We need a power backplane connector with guide pins for the server shelf builders. It sits on the edge of their board. A live power supply slides in parallel to the board and joins mains and signals in one blind push. Figure 200,000 a year and about $3 each to make. A supply gets swapped perhaps 50 times, one-handed, so keep the push under 50 N. The rails only bring the halves within 1.5 mm of each other sideways. Earth must make first, then the three phases and neutral, then the signals.

The header already exists. Seen from our front, left to right, it has five identical blades, 1.6 x 7 mm and 8 mm long, at 7.62 mm pitch, the first 21.7 mm left of the middle (you pick which is earth). Then come sixteen 0.64 mm square pins, 6.5 mm long, four by four at 2.54 mm, centred 18.6 mm right of the middle. All have tapered noses and share one centre height, 5.25 mm above the board. The shroud round them is 52.6 x 12.5 mm inside and 7.7 mm deep; its rim, chamfered 1 mm inside, is the stop, and our board's edge is there. Two guide bores, 5.8 mm across and 13 mm deep from the rim, sit 58 mm apart, 1.85 mm above centre height, with 1 mm chamfers and 4.6 mm high slots into the shroud.

Each blade carries 25 A at 230 V AC, each pin 2 A at 48 V, in air up to 70 °C, with no contact rising more than 30 K. Neighbouring mains contacts must stand 2,000 V AC. Plastic is V-0, and a 12 mm test finger mustn't reach mains metal from the front, top or rear. The boards are 1.6 mm or thicker and arrive fully populated, so they can't be heated again; the line has M3 screws. Room is 75 mm along the edge, 15 mm above the board and 32 mm back from our front face.

## Design

**What the header leaves open**

The header fixes the face: five blade sockets, sixteen pin sockets and two posts. Its blades are all equally long, so the earth's lead has to come from the depth of my own contacts. I measure y back from the mating face and z up from the board. Fully home, a blade reaches y = 8 and a pin y = 6.5.

Two loads matter: the supply's push, and the much larger force that fixes the connector to its board.

**Main choices**

| Question | Chosen | Alternative, and why it loses |
|---|---|---|
| Catch 1.5 mm of offset | Guide posts, then tapered entries | Entries alone: on a 2.54 mm grid a funnel catches even a sharply pointed pin within 2.54/2 = 1.27 mm at most |
| Join a populated board | Press-in tails | Soldering all the tails at once heats the board again; soldering 46 one by one is slow |
| Six tails per power contact | Two walls with three tails each | Six in one line at 2.54 mm end at y = 29.1; with 5.9 mm behind them the depth is 35 mm, over the 32 allowed |
| Screws | Behind the posts | Outboard, a 7 mm washer beside each post makes 2 × (31.8 + 7) = 77.6 mm, over the 75 allowed |
| Earth position | Fifth socket, beside the signals | Elsewhere, a live contact would stand about 3.5 mm from signal metal; now the nearest is 11 mm away |

**Centring before metal touches**

The posts are 5.6 mm in nominal diameter and stand 4.4 mm ahead of the face. Their flat tips are 1.6 mm across, so a 5.8 mm bore catches them within (5.8 − 1.6)/2 = 2.1 mm. When the blade tips reach the face, the bores are within about 0.2 mm of centre, and the entries take up the rest.

A web ties each post to the nose from y = 0.6 back to the flange. It passes through the header's slot and leaves only the last 5 mm of post free. A 2.8 mm core keeps the post's wall near 1.4 mm.

**Earth, mains, signals**

Blades meet the earth contact at about y = 2.7 and the power contacts at 3.9. Pins meet their forks at 4.6. With the header's lengths:

- earth leads power by 3.9 − 2.7 = 1.2 mm
- power leads the signals by (8 − 3.9) − (6.5 − 4.6) = 2.2 mm
- the signals wipe 1.9 mm.

**Carrying 25 A through a soft spring**

Each power contact is a folded channel of 0.5 mm strip with three beams on each wall. Six beams share the current at about 4 A each and follow the blade separately; one wide beam a wall would give only two sure points.

The free gap is about 0.85 mm, so a 1.6 mm blade moves each beam 0.38 mm. On a rigid root that gives 3 × 130,000 × 0.0208 × 0.38 / 9.5³ = 3.6 N. The walls give too, so I estimate about 2 N and 260 MPa, still to be tested. The passage walls stop the beams from being overbent.

Copper is needed for the current, but soft copper would take a set. I choose a hard-rolled chromium-zirconium grade that yields at about 520 MPa.

**Sixteen signals round a corner**

Each signal contact is a flat fork whose leg bends down to the board. A tine opens 0.1 mm and presses with 3 × 110,000 × 0.00156 × 0.1 / 4.1³ = 0.75 N. The upper three rows cut the corner diagonally, which shortens their path. Phosphor bronze springs well and should conduct enough for 2 A: I estimate a rise of 18 K, against 30 allowed.

**Pressing 46 tails home**

Each tail has a slotted eye that closes in a plated hole: 1.6 mm wide for a 1.45 mm hole (power), 1.15 for 1.0 (signal). I estimate 55 N and 25 N a tail, so the tool pushes with 30 × 55 + 16 × 25 = 2,050 N.

- **Power:** the tool lands on the cover's flat top. Force passes through the slab and the housing roof into each contact's bridge. The bridge's flat sees 330 / (1.04 × 8) = 40 MPa.
- **Signals:** the tool steps down to the ribs. A stepped comb under them bears on a shoulder on each tail.

**Closing the rear**

The contacts enter from behind, so the housing must be open there until they are in. A separate cover closes it. Its slab rises 2.1 mm above the roof, which lies at z = 11.2. Four fins enter slots between the power contacts, and four hooks drop into roof pockets. Vents between the contacts let the slab bend over the hooks and let warm air out.

**Pieces at 200,000 a year**

| Piece | Count | Material | Process and what it asks |
|---|---|---|---|
| Housing | 1 | PA6-GF30 V0 | Injection moulding along the mating axis, with top and bottom slides; passages narrow toward the front, coring slots even the walls |
| Cover | 1 | PA6-GF30 V0 | Injection moulding in two halves with a top slide; 3° where steel shuts on steel |
| Power contact | 4 | Copper, gold on the mating ends | Progressive die; inside bend radius one thickness |
| Earth contact | 1 | The same | The same, with beams 1.2 mm further forward |
| Signal contacts A to D | 4 of each | Phosphor bronze, gold on the mating ends | Progressive die; inside bend radius twice the thickness |

The $3 aim settles several of these. Press-in spares the plastic any solder heat, so glass-filled nylon will do in place of a costlier solder-proof resin. Gold goes over nickel only where the contacts mate, and the tails are tinned. Strip is plated on its carrier, before cut-off. Nothing is bought in except resin and strip; the customer supplies the two M3 screws and washers.

**Order of assembly**

1. Hold the housing face down.
2. Press in the four power contacts and the earth contact until their toes meet the end of the floor.
3. Press in signal rows A to D, lowest first, since each higher row's leg stands behind the one below.
4. Push on the cover until it hooks.
5. The customer presses the connector into the board and fits two screws.

**Check against the brief**

| Target | Verdict |
|---|---|
| 200,000 a year | Met in the choice of processes: two moulded pieces, the rest stamped |
| About $3 | Not costed; served by nylon, strip stamping and gold on the mating ends only, but quotes must settle it before release |
| 50 swaps | To be tested |
| Push under 50 N | To be tested; estimate 30 N |
| 1.5 mm offset | Met: 2.1 mm |
| Earth, mains, signals | Met with a level header; the supply's rails must keep its skew under about 2° (1.2 mm over the 30.5 mm from earth to the furthest phase), which the buyer has yet to confirm |
| Fit to header | Met: the 52.1 x 11.6 mm nose enters the 52.6 x 12.5 mm shroud, the posts reach 4.4 + 7.7 = 12.1 mm into the 13 mm bores, and the flanges meet the rim |
| 25 A and 2 A, 30 K rise, 70 °C air | To be tested, also at the 30 A and 2.5 A I rate them for; estimates at 25 A and 2 A are 0.3 W a power contact, whose rise must still be worked out, and 18 K in signal row D |
| 2,000 V AC between mains contacts | To be tested; their walls stand 7.62 − 3.04 = 4.58 mm apart, their flared tips about 3.9 mm with the blades in |
| V-0 | Not shown yet: the signal ribs thin to 0.5 mm at the rear, and the grade's UL 94 card must give V-0 at that thickness |
| 12 mm finger | Met at front, top and rear: no opening is wider than 4.3 mm, and mains metal stays about 2.5 mm away |
| Board of 1.6 mm or more, no heat | Met: the widest part of each eye lies 0.95 to 1.45 mm deep |
| M3 screws | Met: two 3.2 mm holes |
| 75 x 15 x 32 mm | Met: 66.6 along the edge, 13.3 high, 27.4 deep |

**Weak spots that stay open**

- The tails are bare under the board, so the shelf must guard them; I still need the buyer's word that it does.
- There is no latch. A supply that stops 1.9 mm short loses its signals, so its own latch must hold it closer: another question to the buyer.
- The comb bears on the signal shoulders with 73 MPa in row A and 86 in row D once their corners have bedded. That is high for nylon and needs a press trial; if it crushes, the shoulders or the resin must change.
- The signal shoulders stand 0.9 mm apart with no rib between them, and about 0.7 if two legs lean together.
- Row D is the longest signal path and runs warmest. At 2.5 A my estimate grows to 18 × (2.5/2)² = 28 K, too near 30 to rely on; unless the test bears it out, that rating must come down.

design.py (build123d, millimetres) builds the pieces and their assembly, and ends with product, the parts list, where each made piece names the folder of its shop programs. Its other words: joins: how the copies of a body hold; order: each copy with the way it comes from, and how far; stands: false if it is held, hung or bolted down; mounted: what a wall, door or bench holds; part_of: the larger machine; yearly: how many are made in a year; spec: the ratings, loads, sizes and flows of such a product.

FILE: design.py
"""Blind-mate right-angle receptacle: 4 power sockets, an earth socket and 16 signal sockets between two guide posts.
Every piece has the mating face at y = 0 and the board's surface at z = 0."""
from collections import namedtuple
from math import atan, cos, degrees, radians, sin, tan

from build123d import *


PITCH = 2.54
POWER_PITCH = 3 * PITCH
DRAFT, SHUT_OFF = 0.5, 3  # on plastic, and where the mould's steel shuts on steel
AXIS_Z = 5.25  # middle of the mating face
POWER_X = [-21.7 + i * POWER_PITCH for i in range(5)]
BETWEEN_X = [x + POWER_PITCH / 2 for x in POWER_X]
GRID_X = 18.6
COLUMN_X = [GRID_X + (i - 1.5) * PITCH for i in range(4)]
ROW_Z = [AXIS_Z + (i - 1.5) * PITCH for i in range(4)]
SIGNAL_TAIL_Y = [11.6 + i * PITCH for i in range(4)]
POWER_TAIL_Y = [15.5 + i * PITCH for i in range(3)]

# Order of mating: earth, power, signals, even with a level header. The header has blades 1.6 x 7, 8 long, and pins 0.64 square, 6.5 long,
# all with tapered noses: earth makes 1.2 before power and power 2.2 before the signals, which wipe 1.9
EARTH_LEAD, KNEE_Y, TINE_CREST = 1.2, 3.9, 4.6
LEADS = [0, 0, 0, 0, EARTH_LEAD]  # three phases, neutral, and the earth, which stands between the mains and the signals

# Housing, outside
LENGTH, HEIGHT = 66.6, 11.0
NOSE_W, NOSE_D, NOSE_DROP = 52.1, 7.7, 0.4
BEVEL_Z, BEVEL_ANGLE, FACE_CHAMFER, NOSE_CHAMFER, NOSE_FILLET = 10.45, 24, 0.2, 0.3, 0.7
FLANGE_Y = 10.5
BLOCK_X, BLOCK_Y, ROOF_Z = 13.5, 21.6, 11.2  # right side, rear and top of the power section
FOOT_Y, FOOT_H, FOOT_R = 18.4, 5.6, 0.4
SCREW_D, SCREW_X, SCREW_Y = 3.2, 29.6, 14.5  # clearance for M3 (ISO 273), with room for its washer (ISO 7089)
RIB_T, RIB_Y, END_WALL_T = 0.66, 20.2, 2.3
RIB_Z = 9.4
BAND_W, COMB_W = 1.0, 1.78  # a rib between the upper rows, and where it bears on the signal tails' shoulders
SHOULDER_Z, STAIR_PLAY = (0.4, 1.85, 2.3, 2.75), 0.05  # each row's shoulder ends under its own step of the comb
POST_X, POST_Z, POST_D, POST_LEAD = 29.0, 7.1, 5.6, 4.4
POST_NOSE, POST_FLAT, POST_FILLET, POST_TAPER = 3.4, 1.6, 0.9, 0.1
WEB_H, WEB_Y = 4.2, 0.6
POST_CORE_D, POST_CORE_Y = 2.8, -1.5
POCKET, POCKET_X, POCKET_H = (7.0, 2.4), 28.5, 4.4  # cores out flange and foot from below

ENTRY, THROAT, ENTRY_D = (2.9, 8.8), (1.9, 7.8), 1.0
CORING, CORING_D, CORING_DRAFT = (2.1, 9.6), 6.7, 2.5
END_SLOT_W, END_SLOT_X = 1.0, (-24.65, 24.3)
END_SLOT_D = (1.8, CORING_D)  # the left one ends before the first passage
MARK, MARK_DX, MARK_Z, DOT_D, MARK_D = (0.5, 6.0), 2.1, 5.0, 0.7, 0.15
FUNNEL, PIN_HOLE, FUNNEL_D = 1.8, 0.76, 0.7
WINDOW_W, WINDOW_Y = 3.0, (8.1, 10.6)
PASSAGE_Y, PASSAGE = 2.45, (4.4, 8.2)  # power passage at its rear mouth; its walls stop the beams from being overbent
SEAT = (3.1, 3.0)  # an arch in the roof that bears on the whole bridge: 330 N of pressing in make 40 MPa on its flat alone
TANG_SLOT = (1.8, 1.5, 3.0)  # wide, high, deep: seat for a power contact's barbs
FLOOR_Y, TAIL_OPENING_W = 14.6, 3.25  # the floor's end stops the contact, and the opening behind it guides its walls
REAR_CORING, REAR_CORING_Z, REAR_CORING_Y = (1.6, 8.0), 5.0, 8.0
RELIEF, RELIEF_Y = 1.0, FOOT_Y - 0.3  # takes the roof's edge off under the cover's skirt, clear of its inside radius
CATCH_W, CATCH_Y, CATCH_D = 2.8, (9.3, 10.9), 0.6  # pockets in the roof for the cover's hooks
PIN_ROOM, TINE_SLOT, TINE_SLOT_Y = 1.08, (1.66, 0.54), 3.6  # signal passage, each part at its rear end
GRIP_W, GRIP_H, GRIP_Y = 1.68, 0.56, 8.4  # seat for the barbs
MOUTH_H, MOUTH_D, MOUTH_ANGLE = 0.8, 0.3, 25  # leads a fork into its passage

# Cover: its flat top takes the press tool (which steps down to the ribs), and it keeps 5 of creepage from the mains at its rear and seam
COVER_X, COVER_W, COVER_TOP = -5.95, 38.3, 13.3
COVER_FRONT, COVER_REAR, SEAM_W, SEAM_D = 9.0, 27.4, 0.2, 0.12
PANEL_W, PANEL_D, PANEL_LEDGE = 22.6, 0.1, 0.3  # sunk in the slab's front edge
COVER_WALL, COVER_R = 1.3, 0.7  # wall and inside radius
HOLLOW_X, HOLLOW_W = -7.1, 38.2  # the room in the cap at the skirt's front edge
SKIRT_X, SKIRT_Z, SKIRT_ANGLE = -28.3, 11.1, 29  # laps the housing's left side up to the foot
FIN, FIN_Y, FIN_LEAD = (1.45, 7.95), 15.0, 0.7
HOOK_W, HOOK_H, HOOK_LAND, HOOK_Y = 2.4, 0.45, 0.2, (CATCH_Y[0] + 0.1, CATCH_Y[1] - 0.1)
VENT_W, VENT_FLOOR, VENT_ROOF = 4.3, 9.85, 12.1  # width and floor at the rear face, roof at the hook

# Press-in tails for plated holes to IEC 60352-5, in a board of 1.6 or more. The eye is slotted from neck to neck, a neck
# passes the smallest hole with its corners, and the slot stays open in it
Tail = namedtuple("Tail", "length neck eye leg tip")
POWER_TAIL = Tail(3.4, 1.1, 1.6, 0.45, 0.4)  # for a hole of 1.45 (1.39 to 1.54); it goes in first, with about 55 N
SIGNAL_TAIL = Tail(3.0, 0.8, 1.15, 0.33, 0.3)  # for a hole of 1.0 (0.94 to 1.09); about 25 N
EYE_L, EYE_BELLY = 2.4, 0.5
CORNER_R, SLIT_R, EYE_R, BLEND_R = 0.2, 0.15, 0.06, 1.0  # punched corners
BARB, BARB_RELIEF, BARB_BACK = 0.08, 0.2, 0.1  # the barbs plough their own seat

# Power and earth contacts; drawn unmated; a blade bends each beam 0.4, at about 2 N (1 N at the least, with the blade off centre)
POWER_T, POWER_R = 0.5, 0.5  # strip and inside bend radius
BRIDGE_TOP, TOE_Z, WALL_Y = AXIS_Z + 4.8, AXIS_Z - 4.0, (13.5, 21.5)
TANG_L, TANG_NECK, TANG_TIP, TANG_BARBS = 2.2, 1.0, 1.2, (0.6, 1.4)  # reaches forward from the bridge
BEAM_W, BEAM_SLIT = 2.0, 0.4
BEAM_ROOT = 8.5  # a beam runs straight to here and then slopes in, so that only its gilded knee touches the blade
BEAM_GAP, FLARE_L, FLARE_ANGLE = 0.8, 1.25, 25

# Signal contact; drawn unmated; a pin bends each tine 0.1, at about 0.75 N
SIGNAL_T, SIGNAL_R = 0.4, 0.8  # strip and inside bend radius
TINE_TIP, TINE_ROOT, TINE_W, BARB_Y = 3.9, 9.0, 0.36, (9.2, 10.0)
FORK_MOUTH, FORK_GAP, FORK_SLOT, FORK_TIP_W = PIN_HOLE + 0.1, 0.4, 0.7, 1.22  # the tips hide behind the pin hole's rim; the crests' radii open the gap to 0.44
FORK_RELIEF, TINE_HEEL = 0.6, TINE_CREST + 0.8  # the slot widens behind the crests, so that only their gold touches the pin
LEG_W, LEG_SLANT = 0.7, 1.5  # each row cuts its corner by one slant more than the row below
SHOULDER_GAP = 0.9  # air between neighbours under the comb, where no rib parts them; it withstands 1000 V AC
SHOULDER_W = PITCH - SHOULDER_GAP


def across(y):
    """The plane at depth y; it faces the front, and its axes are x and z."""
    return Plane.XZ.offset(-y)


def drafted(section, start, end, angle=DRAFT):
    """An (x, z) section extruded from depth start to depth end, narrowing by the angle."""
    with BuildPart() as prism:
        extrude(section.sketch, amount=abs(end - start), dir=(0, 0, 1), taper=angle)
        if end > start:
            mirror(about=Plane.XY, mode=Mode.REPLACE)
    return across(start) * prism.part


def corners(points):
    """A face inside the points (u, v, corner radius)."""
    with BuildSketch() as face:
        Polygon(*[p[:2] for p in points], align=None)
        for radius in {p[2] for p in points} - {0}:
            fillet([face.vertices().sort_by_distance((u, v, 0))[0] for u, v, r in points if r == radius], radius)
    return face.sketch


def make_post():
    """Guide post on the y axis, with its round nose and root fillet."""
    r, skirt = POST_D / 2, POST_D / 2 + POST_FILLET + POST_TAPER
    with BuildPart() as post:
        with BuildSketch():
            with BuildLine():
                shank = Line((r + POST_TAPER / 2, NOSE_D), (r - POST_TAPER / 2, POST_NOSE - POST_LEAD))
                TangentArc(shank @ 1, (POST_FLAT / 2, -POST_LEAD), tangent=shank % 1)
                Polyline((POST_FLAT / 2, -POST_LEAD), (0, -POST_LEAD), (0, FLANGE_Y), (skirt, FLANGE_Y), (skirt, NOSE_D), shank @ 0)
            root = make_face().vertices().sort_by_distance(shank @ 0)[0]
            fillet(root, POST_FILLET)
        revolve(axis=Axis.Y)
    return post.part


def make_housing():
    half = NOSE_W / 2
    with BuildPart() as housing:
        # Ribs between the columns of signal legs: the forks slide in between their bands, the legs into the comb.
        # The comb is stepped underneath: a riser stops each row at its tail, and the tread behind it presses the tail home
        with BuildSketch(mode=Mode.PRIVATE) as section:
            with Locations((GRID_X, 0)), GridLocations(PITCH, 0, len(COLUMN_X) + 1, 1):
                with Locations((0, RIB_Z)):
                    Rectangle(RIB_T, RIB_Z + 1, align=(Align.CENTER, Align.MAX))
                for z, width in zip(ROW_Z, (COMB_W, COMB_W, BAND_W, BAND_W)):
                    with Locations((0, z - PITCH / 2)):
                        Rectangle(width, PITCH - MOUTH_H)
        add(drafted(section, FLANGE_Y, RIB_Y))
        for y, z in zip(SIGNAL_TAIL_Y, SHOULDER_Z):
            with BuildSketch(mode=Mode.PRIVATE) as section, Locations((GRID_X, z + STAIR_PLAY)):
                Rectangle(half, RIB_Z, align=(Align.CENTER, Align.MAX))
            add(drafted(section, y - SIGNAL_T / 2, BLOCK_Y, -DRAFT), mode=Mode.SUBTRACT)

        # Power block, feet and end wall, flat underneath where they sit on the board
        with BuildSketch(mode=Mode.PRIVATE) as section:
            Polygon((-half, -1), (BLOCK_X, -1), (BLOCK_X, ROOF_Z), (-half, ROOF_Z), align=None)
        add(drafted(section, FLANGE_Y, BLOCK_Y))
        with BuildSketch(mode=Mode.PRIVATE) as section, Locations((-half, ROOF_Z)):
            RegularPolygon(RELIEF, 4)
        add(drafted(section, BLOCK_Y, RELIEF_Y), mode=Mode.SUBTRACT)
        with BuildSketch(mode=Mode.PRIVATE) as section:
            Polygon((half - END_WALL_T, -1), (half, -1), (half, HEIGHT), (half - END_WALL_T, HEIGHT), align=None)
        add(drafted(section, FLANGE_Y, RIB_Y))
        with BuildSketch(mode=Mode.PRIVATE) as section:
            Polygon((half - 1, -1), (LENGTH / 2, -1), (LENGTH / 2, FOOT_H), (half - 1, FOOT_H), align=None)
            mirror(about=Plane.YZ)
        add(drafted(section, FLANGE_Y, FOOT_Y))
        rear_corners = housing.edges().filter_by(lambda e: abs(e.center().Y - FOOT_Y) < 0.01).group_by(lambda e: abs(e.center().X))[-1]
        fillet(rear_corners, FOOT_R)
        split(bisect_by=Plane.XY)

        # Flange and nose
        with BuildSketch(across(NOSE_D)):
            Rectangle(LENGTH, HEIGHT, align=(Align.CENTER, Align.MIN))
            Polygon((-half, 0), (BLOCK_X, 0), (BLOCK_X, ROOF_Z), (-half, ROOF_Z), align=None)
        extrude(amount=NOSE_D - FLANGE_Y)
        with BuildSketch(mode=Mode.PRIVATE) as section:
            Polygon((-half, -NOSE_DROP), (half, -NOSE_DROP), (half, HEIGHT), (BLOCK_X, HEIGHT), (BLOCK_X, ROOF_Z), (-half, ROOF_Z), align=None)
            chamfer(section.vertices().group_by(Axis.Y)[0], NOSE_CHAMFER)
        add(drafted(section, NOSE_D, 0))
        with BuildSketch(Plane.YZ), Locations((0, BEVEL_Z)):
            Rectangle(NOSE_D, 2, rotation=BEVEL_ANGLE, align=(Align.CENTER, Align.MIN))
        extrude(amount=half, both=True, mode=Mode.SUBTRACT)
        chamfer(housing.faces().sort_by(Axis.Y)[0].edges().sort_by(Axis.Z)[:-1], FACE_CHAMFER)
        fillet([housing.edges().filter_by(Axis.Z).sort_by_distance((x, NOSE_D, AXIS_Z))[0] for x in (-half, half)], NOSE_FILLET)

        # Guide posts, webbed to the nose and cored from behind; screw holes and pockets in the feet
        with Locations((-POST_X, 0, POST_Z), (POST_X, 0, POST_Z)):
            add(make_post())
        with BuildSketch(mode=Mode.PRIVATE) as section:
            with Locations((half - 0.3, POST_Z)):
                Rectangle(POST_X - half, WEB_H, align=(Align.MIN, Align.CENTER))
            mirror(about=Plane.YZ)
        add(drafted(section, NOSE_D, WEB_Y))
        with BuildSketch(mode=Mode.PRIVATE) as section, Locations((-POST_X, POST_Z), (POST_X, POST_Z)):
            Circle(POST_CORE_D / 2)
        add(drafted(section, FLANGE_Y, POST_CORE_Y), mode=Mode.SUBTRACT)
        with BuildSketch(), Locations((-SCREW_X, SCREW_Y), (SCREW_X, SCREW_Y)):
            Circle(SCREW_D / 2)
        extrude(amount=FOOT_H, mode=Mode.SUBTRACT)
        with BuildSketch(), Locations((-POCKET_X, FLANGE_Y), (POCKET_X, FLANGE_Y)):
            RectangleRounded(*POCKET, 0.5)
        extrude(amount=POCKET_H, taper=DRAFT, mode=Mode.SUBTRACT)

        # Power passages: tapered entry, throat, room for the beams, seats for bridge and tang, tail opening, roof window
        power = [(x, AXIS_Z) for x in POWER_X]
        with BuildSketch(mode=Mode.PRIVATE) as section, Locations(power):
            Rectangle(*ENTRY)
        add(drafted(section, 0, ENTRY_D, degrees(atan((ENTRY[0] - THROAT[0]) / 2 / ENTRY_D))), mode=Mode.SUBTRACT)
        with BuildSketch(across(0)), Locations(power):
            Rectangle(*THROAT)
        extrude(amount=-PASSAGE_Y, mode=Mode.SUBTRACT)
        for x, lead in zip(POWER_X, LEADS):
            with BuildSketch(mode=Mode.PRIVATE) as section, Locations((x, AXIS_Z)):
                Rectangle(*PASSAGE)
            add(drafted(section, BLOCK_Y, PASSAGE_Y - lead), mode=Mode.SUBTRACT)
            with BuildSketch(mode=Mode.PRIVATE) as section, Locations((x, BRIDGE_TOP)):
                RectangleRounded(*SEAT, POWER_R + POWER_T, align=(Align.CENTER, Align.MAX))
            add(drafted(section, WALL_Y[0] - lead, BLOCK_Y, -DRAFT), mode=Mode.SUBTRACT)
            with BuildSketch(across(WALL_Y[0] - lead)), Locations((x, BRIDGE_TOP)):
                Rectangle(*TANG_SLOT[:2], align=(Align.CENTER, Align.MAX))
            extrude(amount=TANG_SLOT[2], mode=Mode.SUBTRACT)
        with BuildSketch(mode=Mode.PRIVATE) as section, Locations([(x, TOE_Z) for x in POWER_X]):
            Rectangle(TAIL_OPENING_W, 3 * TOE_Z)
        add(drafted(section, BLOCK_Y, FLOOR_Y), mode=Mode.SUBTRACT)
        with BuildSketch(Plane.XY.offset(ROOF_Z)), Locations([(x, sum(WINDOW_Y) / 2) for x in POWER_X]):
            Rectangle(WINDOW_W, WINDOW_Y[1] - WINDOW_Y[0])
        extrude(amount=AXIS_Z - ROOF_Z, mode=Mode.SUBTRACT)
        with BuildSketch(Plane.XY.offset(ROOF_Z)), Locations([(x, sum(CATCH_Y) / 2) for x in BETWEEN_X[:-1]]):
            Rectangle(CATCH_W, CATCH_Y[1] - CATCH_Y[0])
        extrude(amount=-CATCH_D, mode=Mode.SUBTRACT)

        # Signal passages: funnel, pin hole, grooves for the tines and for the barbs, lead-in from the rear
        signal = [(x, z) for x in COLUMN_X for z in ROW_Z]
        with BuildSketch(mode=Mode.PRIVATE) as section, Locations(signal):
            Rectangle(FUNNEL, FUNNEL)
        add(drafted(section, 0, FUNNEL_D, degrees(atan((FUNNEL - PIN_HOLE) / 2 / FUNNEL_D))), mode=Mode.SUBTRACT)
        with BuildSketch(across(0)), Locations(signal):
            Rectangle(PIN_HOLE, PIN_HOLE)
        extrude(amount=-TINE_SLOT_Y, mode=Mode.SUBTRACT)
        with BuildSketch(mode=Mode.PRIVATE) as section, Locations(signal):
            Rectangle(PIN_ROOM, PIN_ROOM)
        add(drafted(section, FLANGE_Y, TINE_SLOT_Y), mode=Mode.SUBTRACT)
        with BuildSketch(mode=Mode.PRIVATE) as section, Locations(signal):
            Rectangle(*TINE_SLOT)
        add(drafted(section, GRIP_Y, TINE_SLOT_Y), mode=Mode.SUBTRACT)
        with BuildSketch(across(FLANGE_Y)), Locations(signal):
            Rectangle(GRIP_W, GRIP_H)
        extrude(amount=FLANGE_Y - GRIP_Y, mode=Mode.SUBTRACT)
        with BuildSketch(mode=Mode.PRIVATE) as section, Locations(signal):
            Rectangle(PITCH - RIB_T, MOUTH_H)
        add(drafted(section, FLANGE_Y, FLANGE_Y - MOUTH_D, MOUTH_ANGLE), mode=Mode.SUBTRACT)

        # Coring slots, front and rear, and the shallow marks in the face
        with BuildSketch(mode=Mode.PRIVATE) as section, Locations([(x, AXIS_Z) for x in BETWEEN_X]):
            Rectangle(*CORING)
        add(drafted(section, 0, CORING_D, CORING_DRAFT), mode=Mode.SUBTRACT)
        for x, depth in zip(END_SLOT_X, END_SLOT_D):
            with BuildSketch(mode=Mode.PRIVATE) as section, Locations((x, AXIS_Z)):
                Rectangle(END_SLOT_W, CORING[1])
            add(drafted(section, 0, depth), mode=Mode.SUBTRACT)
        with BuildSketch(mode=Mode.PRIVATE) as section, Locations([(x, REAR_CORING_Z) for x in BETWEEN_X[:-1]]):
            Rectangle(*REAR_CORING)
        add(drafted(section, BLOCK_Y, REAR_CORING_Y), mode=Mode.SUBTRACT)
        with BuildSketch(across(0)):
            with Locations([(x + MARK_DX, MARK_Z) for x in POWER_X]):
                Rectangle(*MARK)
            with Locations((GRID_X, AXIS_Z)), GridLocations(2 * PITCH, 2 * PITCH, 2, 2):
                Circle(DOT_D / 2)
        extrude(amount=-MARK_D, mode=Mode.SUBTRACT)
    return housing.part


def roof_z(y):
    """Top of the housing's power block, which falls with its draft; the cover lies on it."""
    return ROOF_Z - (y - FLANGE_Y) * tan(radians(DRAFT))


def channels(places, width, roof, mouth, end):
    """Rooms with their floors at the places (x, z), from depth mouth to depth end, where they rise to roof.
    Floors and sides lean by the shut-off angle, roofs by plain draft."""
    with BuildPart() as rooms:
        with BuildSketch(mode=Mode.PRIVATE) as section, Locations(places):
            Rectangle(width, COVER_TOP + 1, align=(Align.CENTER, Align.MIN))
        add(drafted(section, mouth, end, SHUT_OFF))
        with BuildSketch(mode=Mode.PRIVATE) as section, Locations((0, roof)):
            Rectangle(LENGTH, COVER_TOP, align=(Align.CENTER, Align.MIN))
        add(drafted(section, end, mouth), mode=Mode.SUBTRACT)
    return rooms.part


def cover_hollow():
    """The room inside the cover's skirt and rear cap, with round corners, open to the front and underneath."""
    rear = COVER_REAR - COVER_WALL
    with BuildPart() as hollow:
        add(channels([(HOLLOW_X, -1)], HOLLOW_W, roof_z(rear), FOOT_Y, rear))
        fillet([e for e in hollow.edges() if e.center().Y > BLOCK_Y and e.center().Z > 0], COVER_R)
    return hollow.part


def cover_vents():
    """A channel from the rear to each hook, between the contacts: it lets the slab bend and warm air out."""
    with BuildPart() as vents:
        add(channels([(x, VENT_FLOOR) for x in BETWEEN_X[:-1]], VENT_W, VENT_ROOF, COVER_REAR, HOOK_Y[1]))
        fillet(vents.edges().group_by(Axis.Z)[-2], COVER_R)
    return vents.part

def make_cover():
    with BuildPart() as cover:
        # Rear cap and skirt; the slab, solid over each contact; one flat top with the seam across it; the panel in its front edge
        with BuildSketch(mode=Mode.PRIVATE) as section, Locations((COVER_X, 0)):
            Rectangle(COVER_W, COVER_TOP + 1, align=(Align.CENTER, Align.MIN))
        add(drafted(section, BLOCK_Y, COVER_REAR))
        with BuildSketch(mode=Mode.PRIVATE) as section:
            inner = COVER_X - COVER_W / 2 + 0.3
            Polygon((SKIRT_X, 0), (inner, 0), (inner, SKIRT_Z + (inner - SKIRT_X) * tan(radians(SKIRT_ANGLE))), (SKIRT_X, SKIRT_Z), align=None)
        add([drafted(section, BLOCK_Y, y) for y in (FOOT_Y, COVER_REAR)])
        add(cover_hollow(), mode=Mode.SUBTRACT)
        with BuildSketch(mode=Mode.PRIVATE) as section, Locations((COVER_X, roof_z(BLOCK_Y))):
            Rectangle(COVER_W - 2 * SEAM_D, COVER_TOP + 1 - ROOF_Z, align=(Align.CENTER, Align.MIN))
        add(drafted(section, BLOCK_Y, COVER_FRONT))
        split(bisect_by=Plane.XY.offset(COVER_TOP), keep=Keep.BOTTOM)
        with BuildSketch(Plane.XY.offset(COVER_TOP)), Locations((COVER_X, BLOCK_Y)):
            Rectangle(COVER_W, SEAM_W, align=(Align.CENTER, Align.MAX))
        extrude(amount=-SEAM_D, mode=Mode.SUBTRACT)
        with BuildSketch(across(COVER_FRONT)), Locations((COVER_X, COVER_TOP)):
            Rectangle(PANEL_W, COVER_TOP, align=(Align.CENTER, Align.MAX))
        extrude(amount=-PANEL_D, mode=Mode.SUBTRACT)
        with BuildSketch(across(COVER_FRONT)), Locations((COVER_X, COVER_TOP)):
            Rectangle(PANEL_W, PANEL_LEDGE, align=(Align.CENTER, Align.MAX))
        extrude(amount=-PANEL_D - PANEL_LEDGE, mode=Mode.SUBTRACT)
        add(cover_vents(), mode=Mode.SUBTRACT)

        # Fins that plug in between the power contacts, with a lead-in at the tip and round roots
        with BuildSketch(mode=Mode.PRIVATE) as section, Locations([(x, REAR_CORING_Z) for x in BETWEEN_X[:-1]]):
            Rectangle(*FIN)
        add(drafted(section, COVER_REAR - COVER_WALL, FIN_Y))
        chamfer(cover.edges().filter_by_position(Axis.Y, FIN_Y - 0.01, FIN_Y + 0.01).filter_by(Axis.X), FIN_LEAD)
        roots = cover.edges().filter_by(Axis.Z).filter_by(lambda e: abs(e.length - FIN[1]) < 0.01)
        fillet(roots, COVER_R)

        # Hooks that drop into the roof's pockets
        (front, rear), root, tip = HOOK_Y, ROOF_Z + 0.1, ROOF_Z - HOOK_H
        with BuildSketch([Plane.YZ.offset(x) for x in BETWEEN_X[:-1]]):
            Polygon((front, root), (rear - HOOK_LAND, tip), (rear, tip), (rear, root), align=None)
        extrude(amount=HOOK_W / 2, both=True)
    return cover.part


def both_sides(edge):
    return edge + [(-w, v, r) for w, v, r in reversed(edge)]


def tail_edge(tail):
    """One edge of a press-in tail, from its root to its tip: (half width, z, corner radius)."""
    top, bottom = (EYE_BELLY - EYE_L) / 2, -(EYE_BELLY + EYE_L) / 2
    return [(tail.neck / 2, 0, 0), (tail.eye / 2, top, BLEND_R), (tail.eye / 2, bottom, BLEND_R),
            (tail.neck / 2, -EYE_L, BLEND_R), (tail.tip / 2, -tail.length, 0)]


def eye_outline(tail):
    """The slot in a tail, which leaves two legs of even width."""
    return both_sides([(w - tail.leg, z, r) for (w, z, _), r in zip(tail_edge(tail), (EYE_R, BLEND_R, BLEND_R, EYE_R))])


def beam_path(lead):
    """Middle line of a power beam seen from above: wall, root, knee and tip."""
    knee, flare = (BEAM_GAP + POWER_T) / 2, radians(FLARE_ANGLE)
    path = [(PITCH / 2, WALL_Y[0]), (PITCH / 2, BEAM_ROOT), (knee, KNEE_Y), (knee + FLARE_L * sin(flare), KNEE_Y - FLARE_L * cos(flare))]
    return [(x, y - lead) for x, y in path]


def tang_edge(lead):
    """One edge of the barbed tang, from its tip to the bridge: (half width, y, corner radius)."""
    front, barb = WALL_Y[0] - lead, TANG_SLOT[0] / 2 + BARB
    last, first = (front - at for at in TANG_BARBS)
    return [(TANG_TIP / 2, front - TANG_L, CORNER_R), (barb, first, 0), (barb - BARB_RELIEF, first + BARB_BACK, 0.1),
            (barb, last, 0), (TANG_NECK / 2, last + BARB_BACK, SLIT_R), (TANG_NECK / 2, front, 0)]


def wall_outline(lead, tip):
    """One wall of a power contact below its bridge, (y, z, corner radius), with beams that end at tip."""
    front, r, points = WALL_Y[0] - lead, CORNER_R, []
    for i in (1, 0, -1):
        z = AXIS_Z + i * (BEAM_W + BEAM_SLIT) + BEAM_W / 2
        points += [(front, z, SLIT_R), (tip, z, r), (tip, z - BEAM_W, r), (front, z - BEAM_W, SLIT_R)]
    points += [(front, TOE_Z, r), (FLOOR_Y, TOE_Z, 0), (FLOOR_Y, 0, r)]
    for y in POWER_TAIL_Y:
        points += [(y - w, z, c) for w, z, c in both_sides(tail_edge(POWER_TAIL))]
    return points + [(WALL_Y[1], 0, r)]


def make_power_contact(lead=0):
    """Two walls folded down from a bridge with a barbed tang, each with three spring beams and three press-in tails."""
    front, rear = WALL_Y[0] - lead, WALL_Y[1]
    with BuildPart() as contact:
        with BuildSketch(across(front)):
            with BuildLine():
                top, bottom = BRIDGE_TOP - POWER_T / 2, -POWER_TAIL.length
                FilletPolyline((-PITCH / 2, bottom), (-PITCH / 2, top), (PITCH / 2, top), (PITCH / 2, bottom), radius=POWER_R + POWER_T / 2)
            trace(line_width=POWER_T)
        extrude(amount=front - rear)
        with BuildSketch():
            with BuildLine():
                FilletPolyline(*beam_path(lead), radius=POWER_R + POWER_T / 2)
            trace(line_width=POWER_T)
            mirror(about=Plane.YZ)
        extrude(amount=BRIDGE_TOP - POWER_T - POWER_R)
        with BuildSketch(Plane.YZ):
            add(corners([(rear, BRIDGE_TOP, 0), (front, BRIDGE_TOP, 0), *wall_outline(lead, contact.part.bounding_box().min.Y)]))
            with Locations([(y, 0) for y in POWER_TAIL_Y]):
                add(corners(eye_outline(POWER_TAIL)), mode=Mode.SUBTRACT)
        extrude(amount=PITCH, both=True, mode=Mode.INTERSECT)
        with BuildSketch(Plane.XY.offset(BRIDGE_TOP)):
            add(corners(both_sides(tang_edge(lead))))
        extrude(amount=POWER_T, dir=(0, 0, -1))
    return contact.part


def make_earth_contact():
    """A power contact that reaches further forward from the same tails."""
    return make_power_contact(EARTH_LEAD)


def fork_edge():
    """One half of a signal socket, from the root of its slot to its leg: (half width, y, corner radius)."""
    tine, barb = FORK_SLOT / 2 + TINE_W, GRIP_W / 2 + BARB
    return [(FORK_SLOT / 2, TINE_ROOT, 0.3), (FORK_RELIEF / 2, TINE_HEEL, BLEND_R), (FORK_GAP / 2, TINE_CREST, BLEND_R),
            (FORK_MOUTH / 2, TINE_TIP, 0), (FORK_TIP_W / 2, TINE_TIP, 0.1),
            (tine, GRIP_Y, 0), (barb, BARB_Y[0], 0), (barb - BARB_RELIEF, BARB_Y[0] + BARB_BACK, 0.1),
            (barb, BARB_Y[1], 0), (LEG_W / 2, BARB_Y[1] + BARB_BACK, CORNER_R)]


def shoulder_edge(row):
    """One edge of a signal tail with the shoulder that the comb stops and presses on."""
    return [(LEG_W / 2, SHOULDER_Z[row], 0), (SHOULDER_W / 2, SHOULDER_Z[row], 0.1), (SHOULDER_W / 2, 0, 0.1), *tail_edge(SIGNAL_TAIL)]


def leg_path(row):
    """Middle line of a signal leg seen from the side, (y, z), from the passage to the board."""
    y, z, slant = SIGNAL_TAIL_Y[row], ROW_Z[row], row * LEG_SLANT
    knee = [(y - slant, z), (y, z - slant)] if slant else [(y, z)]
    return [(FLANGE_Y, z), *knee, (y, 0)]


def make_signal_contact(row):
    """A barbed fork, a leg bent down through a right angle and a press-in tail; row 0 is the lowest."""
    y, z = SIGNAL_TAIL_Y[row], ROW_Z[row]
    with BuildPart() as contact:
        with BuildSketch(Plane.XY.offset(z)):
            add(corners(both_sides(fork_edge() + [(LEG_W / 2, FLANGE_Y, 0)])))
        extrude(amount=SIGNAL_T / 2, both=True)
        with BuildSketch(Plane.YZ):
            with BuildLine():
                FilletPolyline(*leg_path(row), radius=SIGNAL_R + SIGNAL_T / 2)
            trace(line_width=SIGNAL_T)
        extrude(amount=LEG_W / 2, both=True)
        with BuildSketch(across(y)):
            add(corners(both_sides(shoulder_edge(row))))
            add(corners(eye_outline(SIGNAL_TAIL)), mode=Mode.SUBTRACT)
        extrude(amount=SIGNAL_T / 2, both=True)
    return contact.part


if __name__ == "__main__":
    board = POWER_TAIL.length
    power_contact = make_power_contact()
    row_a, row_b, row_c, row_d = (make_signal_contact(row) for row in range(4))
    assembly = Compound(children=[
        Location((0, 0, board)) * make_housing(),  # Housing-1
        Location((0, 0, board)) * make_cover(),  # Cover-1
        *[Location((x, 0, board)) * power_contact for x in POWER_X[:-1]],  # Power contact
        Location((POWER_X[-1], 0, board)) * make_earth_contact(),  # Earth contact-1
        *[Location((x, 0, board)) * row_a for x in COLUMN_X],  # Signal contact A
        *[Location((x, 0, board)) * row_b for x in COLUMN_X],  # Signal contact B
        *[Location((x, 0, board)) * row_c for x in COLUMN_X],  # Signal contact C
        *[Location((x, 0, board)) * row_d for x in COLUMN_X],  # Signal contact D
    ])

RESIN = "PA6-GF30 V0"
POWER_ALLOY = "copper"
SIGNAL_ALLOY = "phosphor bronze"  # hard temper, not spring: the legs bend along the grain
PLATING = "gold"  # over nickel, only where they mate; the tails are tinned
POWERS = [f"Power contact-{i + 1}" for i in range(len(POWER_X) - 1)]
BLADE_SOCKETS = [*POWERS, "Earth contact-1"]
ROWS = [[f"Signal contact {row}-{i + 1}" for i in range(len(COLUMN_X))] for row in "ABCD"]
SIGNALS = sum(ROWS, [])

product = {
    "name": "Blind-mate power and signal receptacle",
    "yearly": 200000,
    "pieces": {
        "Housing": {"folder": "housing", "material": RESIN, "finish": "#3c3b3e plastic"},
        "Cover": {"folder": "cover", "material": RESIN, "finish": "#3c3b3e plastic"},
        "Power contact": {"folder": "power_contact", "material": POWER_ALLOY, "finish": PLATING},
        "Earth contact": {"folder": "earth_contact", "material": POWER_ALLOY, "finish": PLATING},
        **{f"Signal contact {row}": {"folder": f"signal_contact_{row.lower()}", "material": SIGNAL_ALLOY, "finish": PLATING} for row in "ABCD"},
    },
    "joins": [["Cover-1", "Housing-1", "snap"], *[[copy, "Housing-1", "press"] for copy in BLADE_SOCKETS + SIGNALS]],
    "order": [{"put": ["Housing-1"]}, *[{"put": copies, "from": [0, 1, 0], "travel": 22} for copies in (BLADE_SOCKETS, *ROWS, ["Cover-1"])]],
    "stands": False,
    "mounted": ["Housing-1"],  # by the user's two screws; the 46 tails hold in the board too
    "part_of": "power backplane of a server shelf",
    "spec": {
        "size": [LENGTH, COVER_REAR + POST_LEAD, COVER_TOP + POWER_TAIL.length],
        "grams": 22,
        "mates": [["Housing-1", f"holes {2 * SCREW_X:g}"]],
        "amps": {**{copy: 30 for copy in BLADE_SOCKETS}, **{copy: 2.5 for copy in SIGNALS}},
        "live": {copy: 250 for copy in POWERS},  # 11 from the signals; the shelf guards the board's underside, where the tails stand out
    },
}
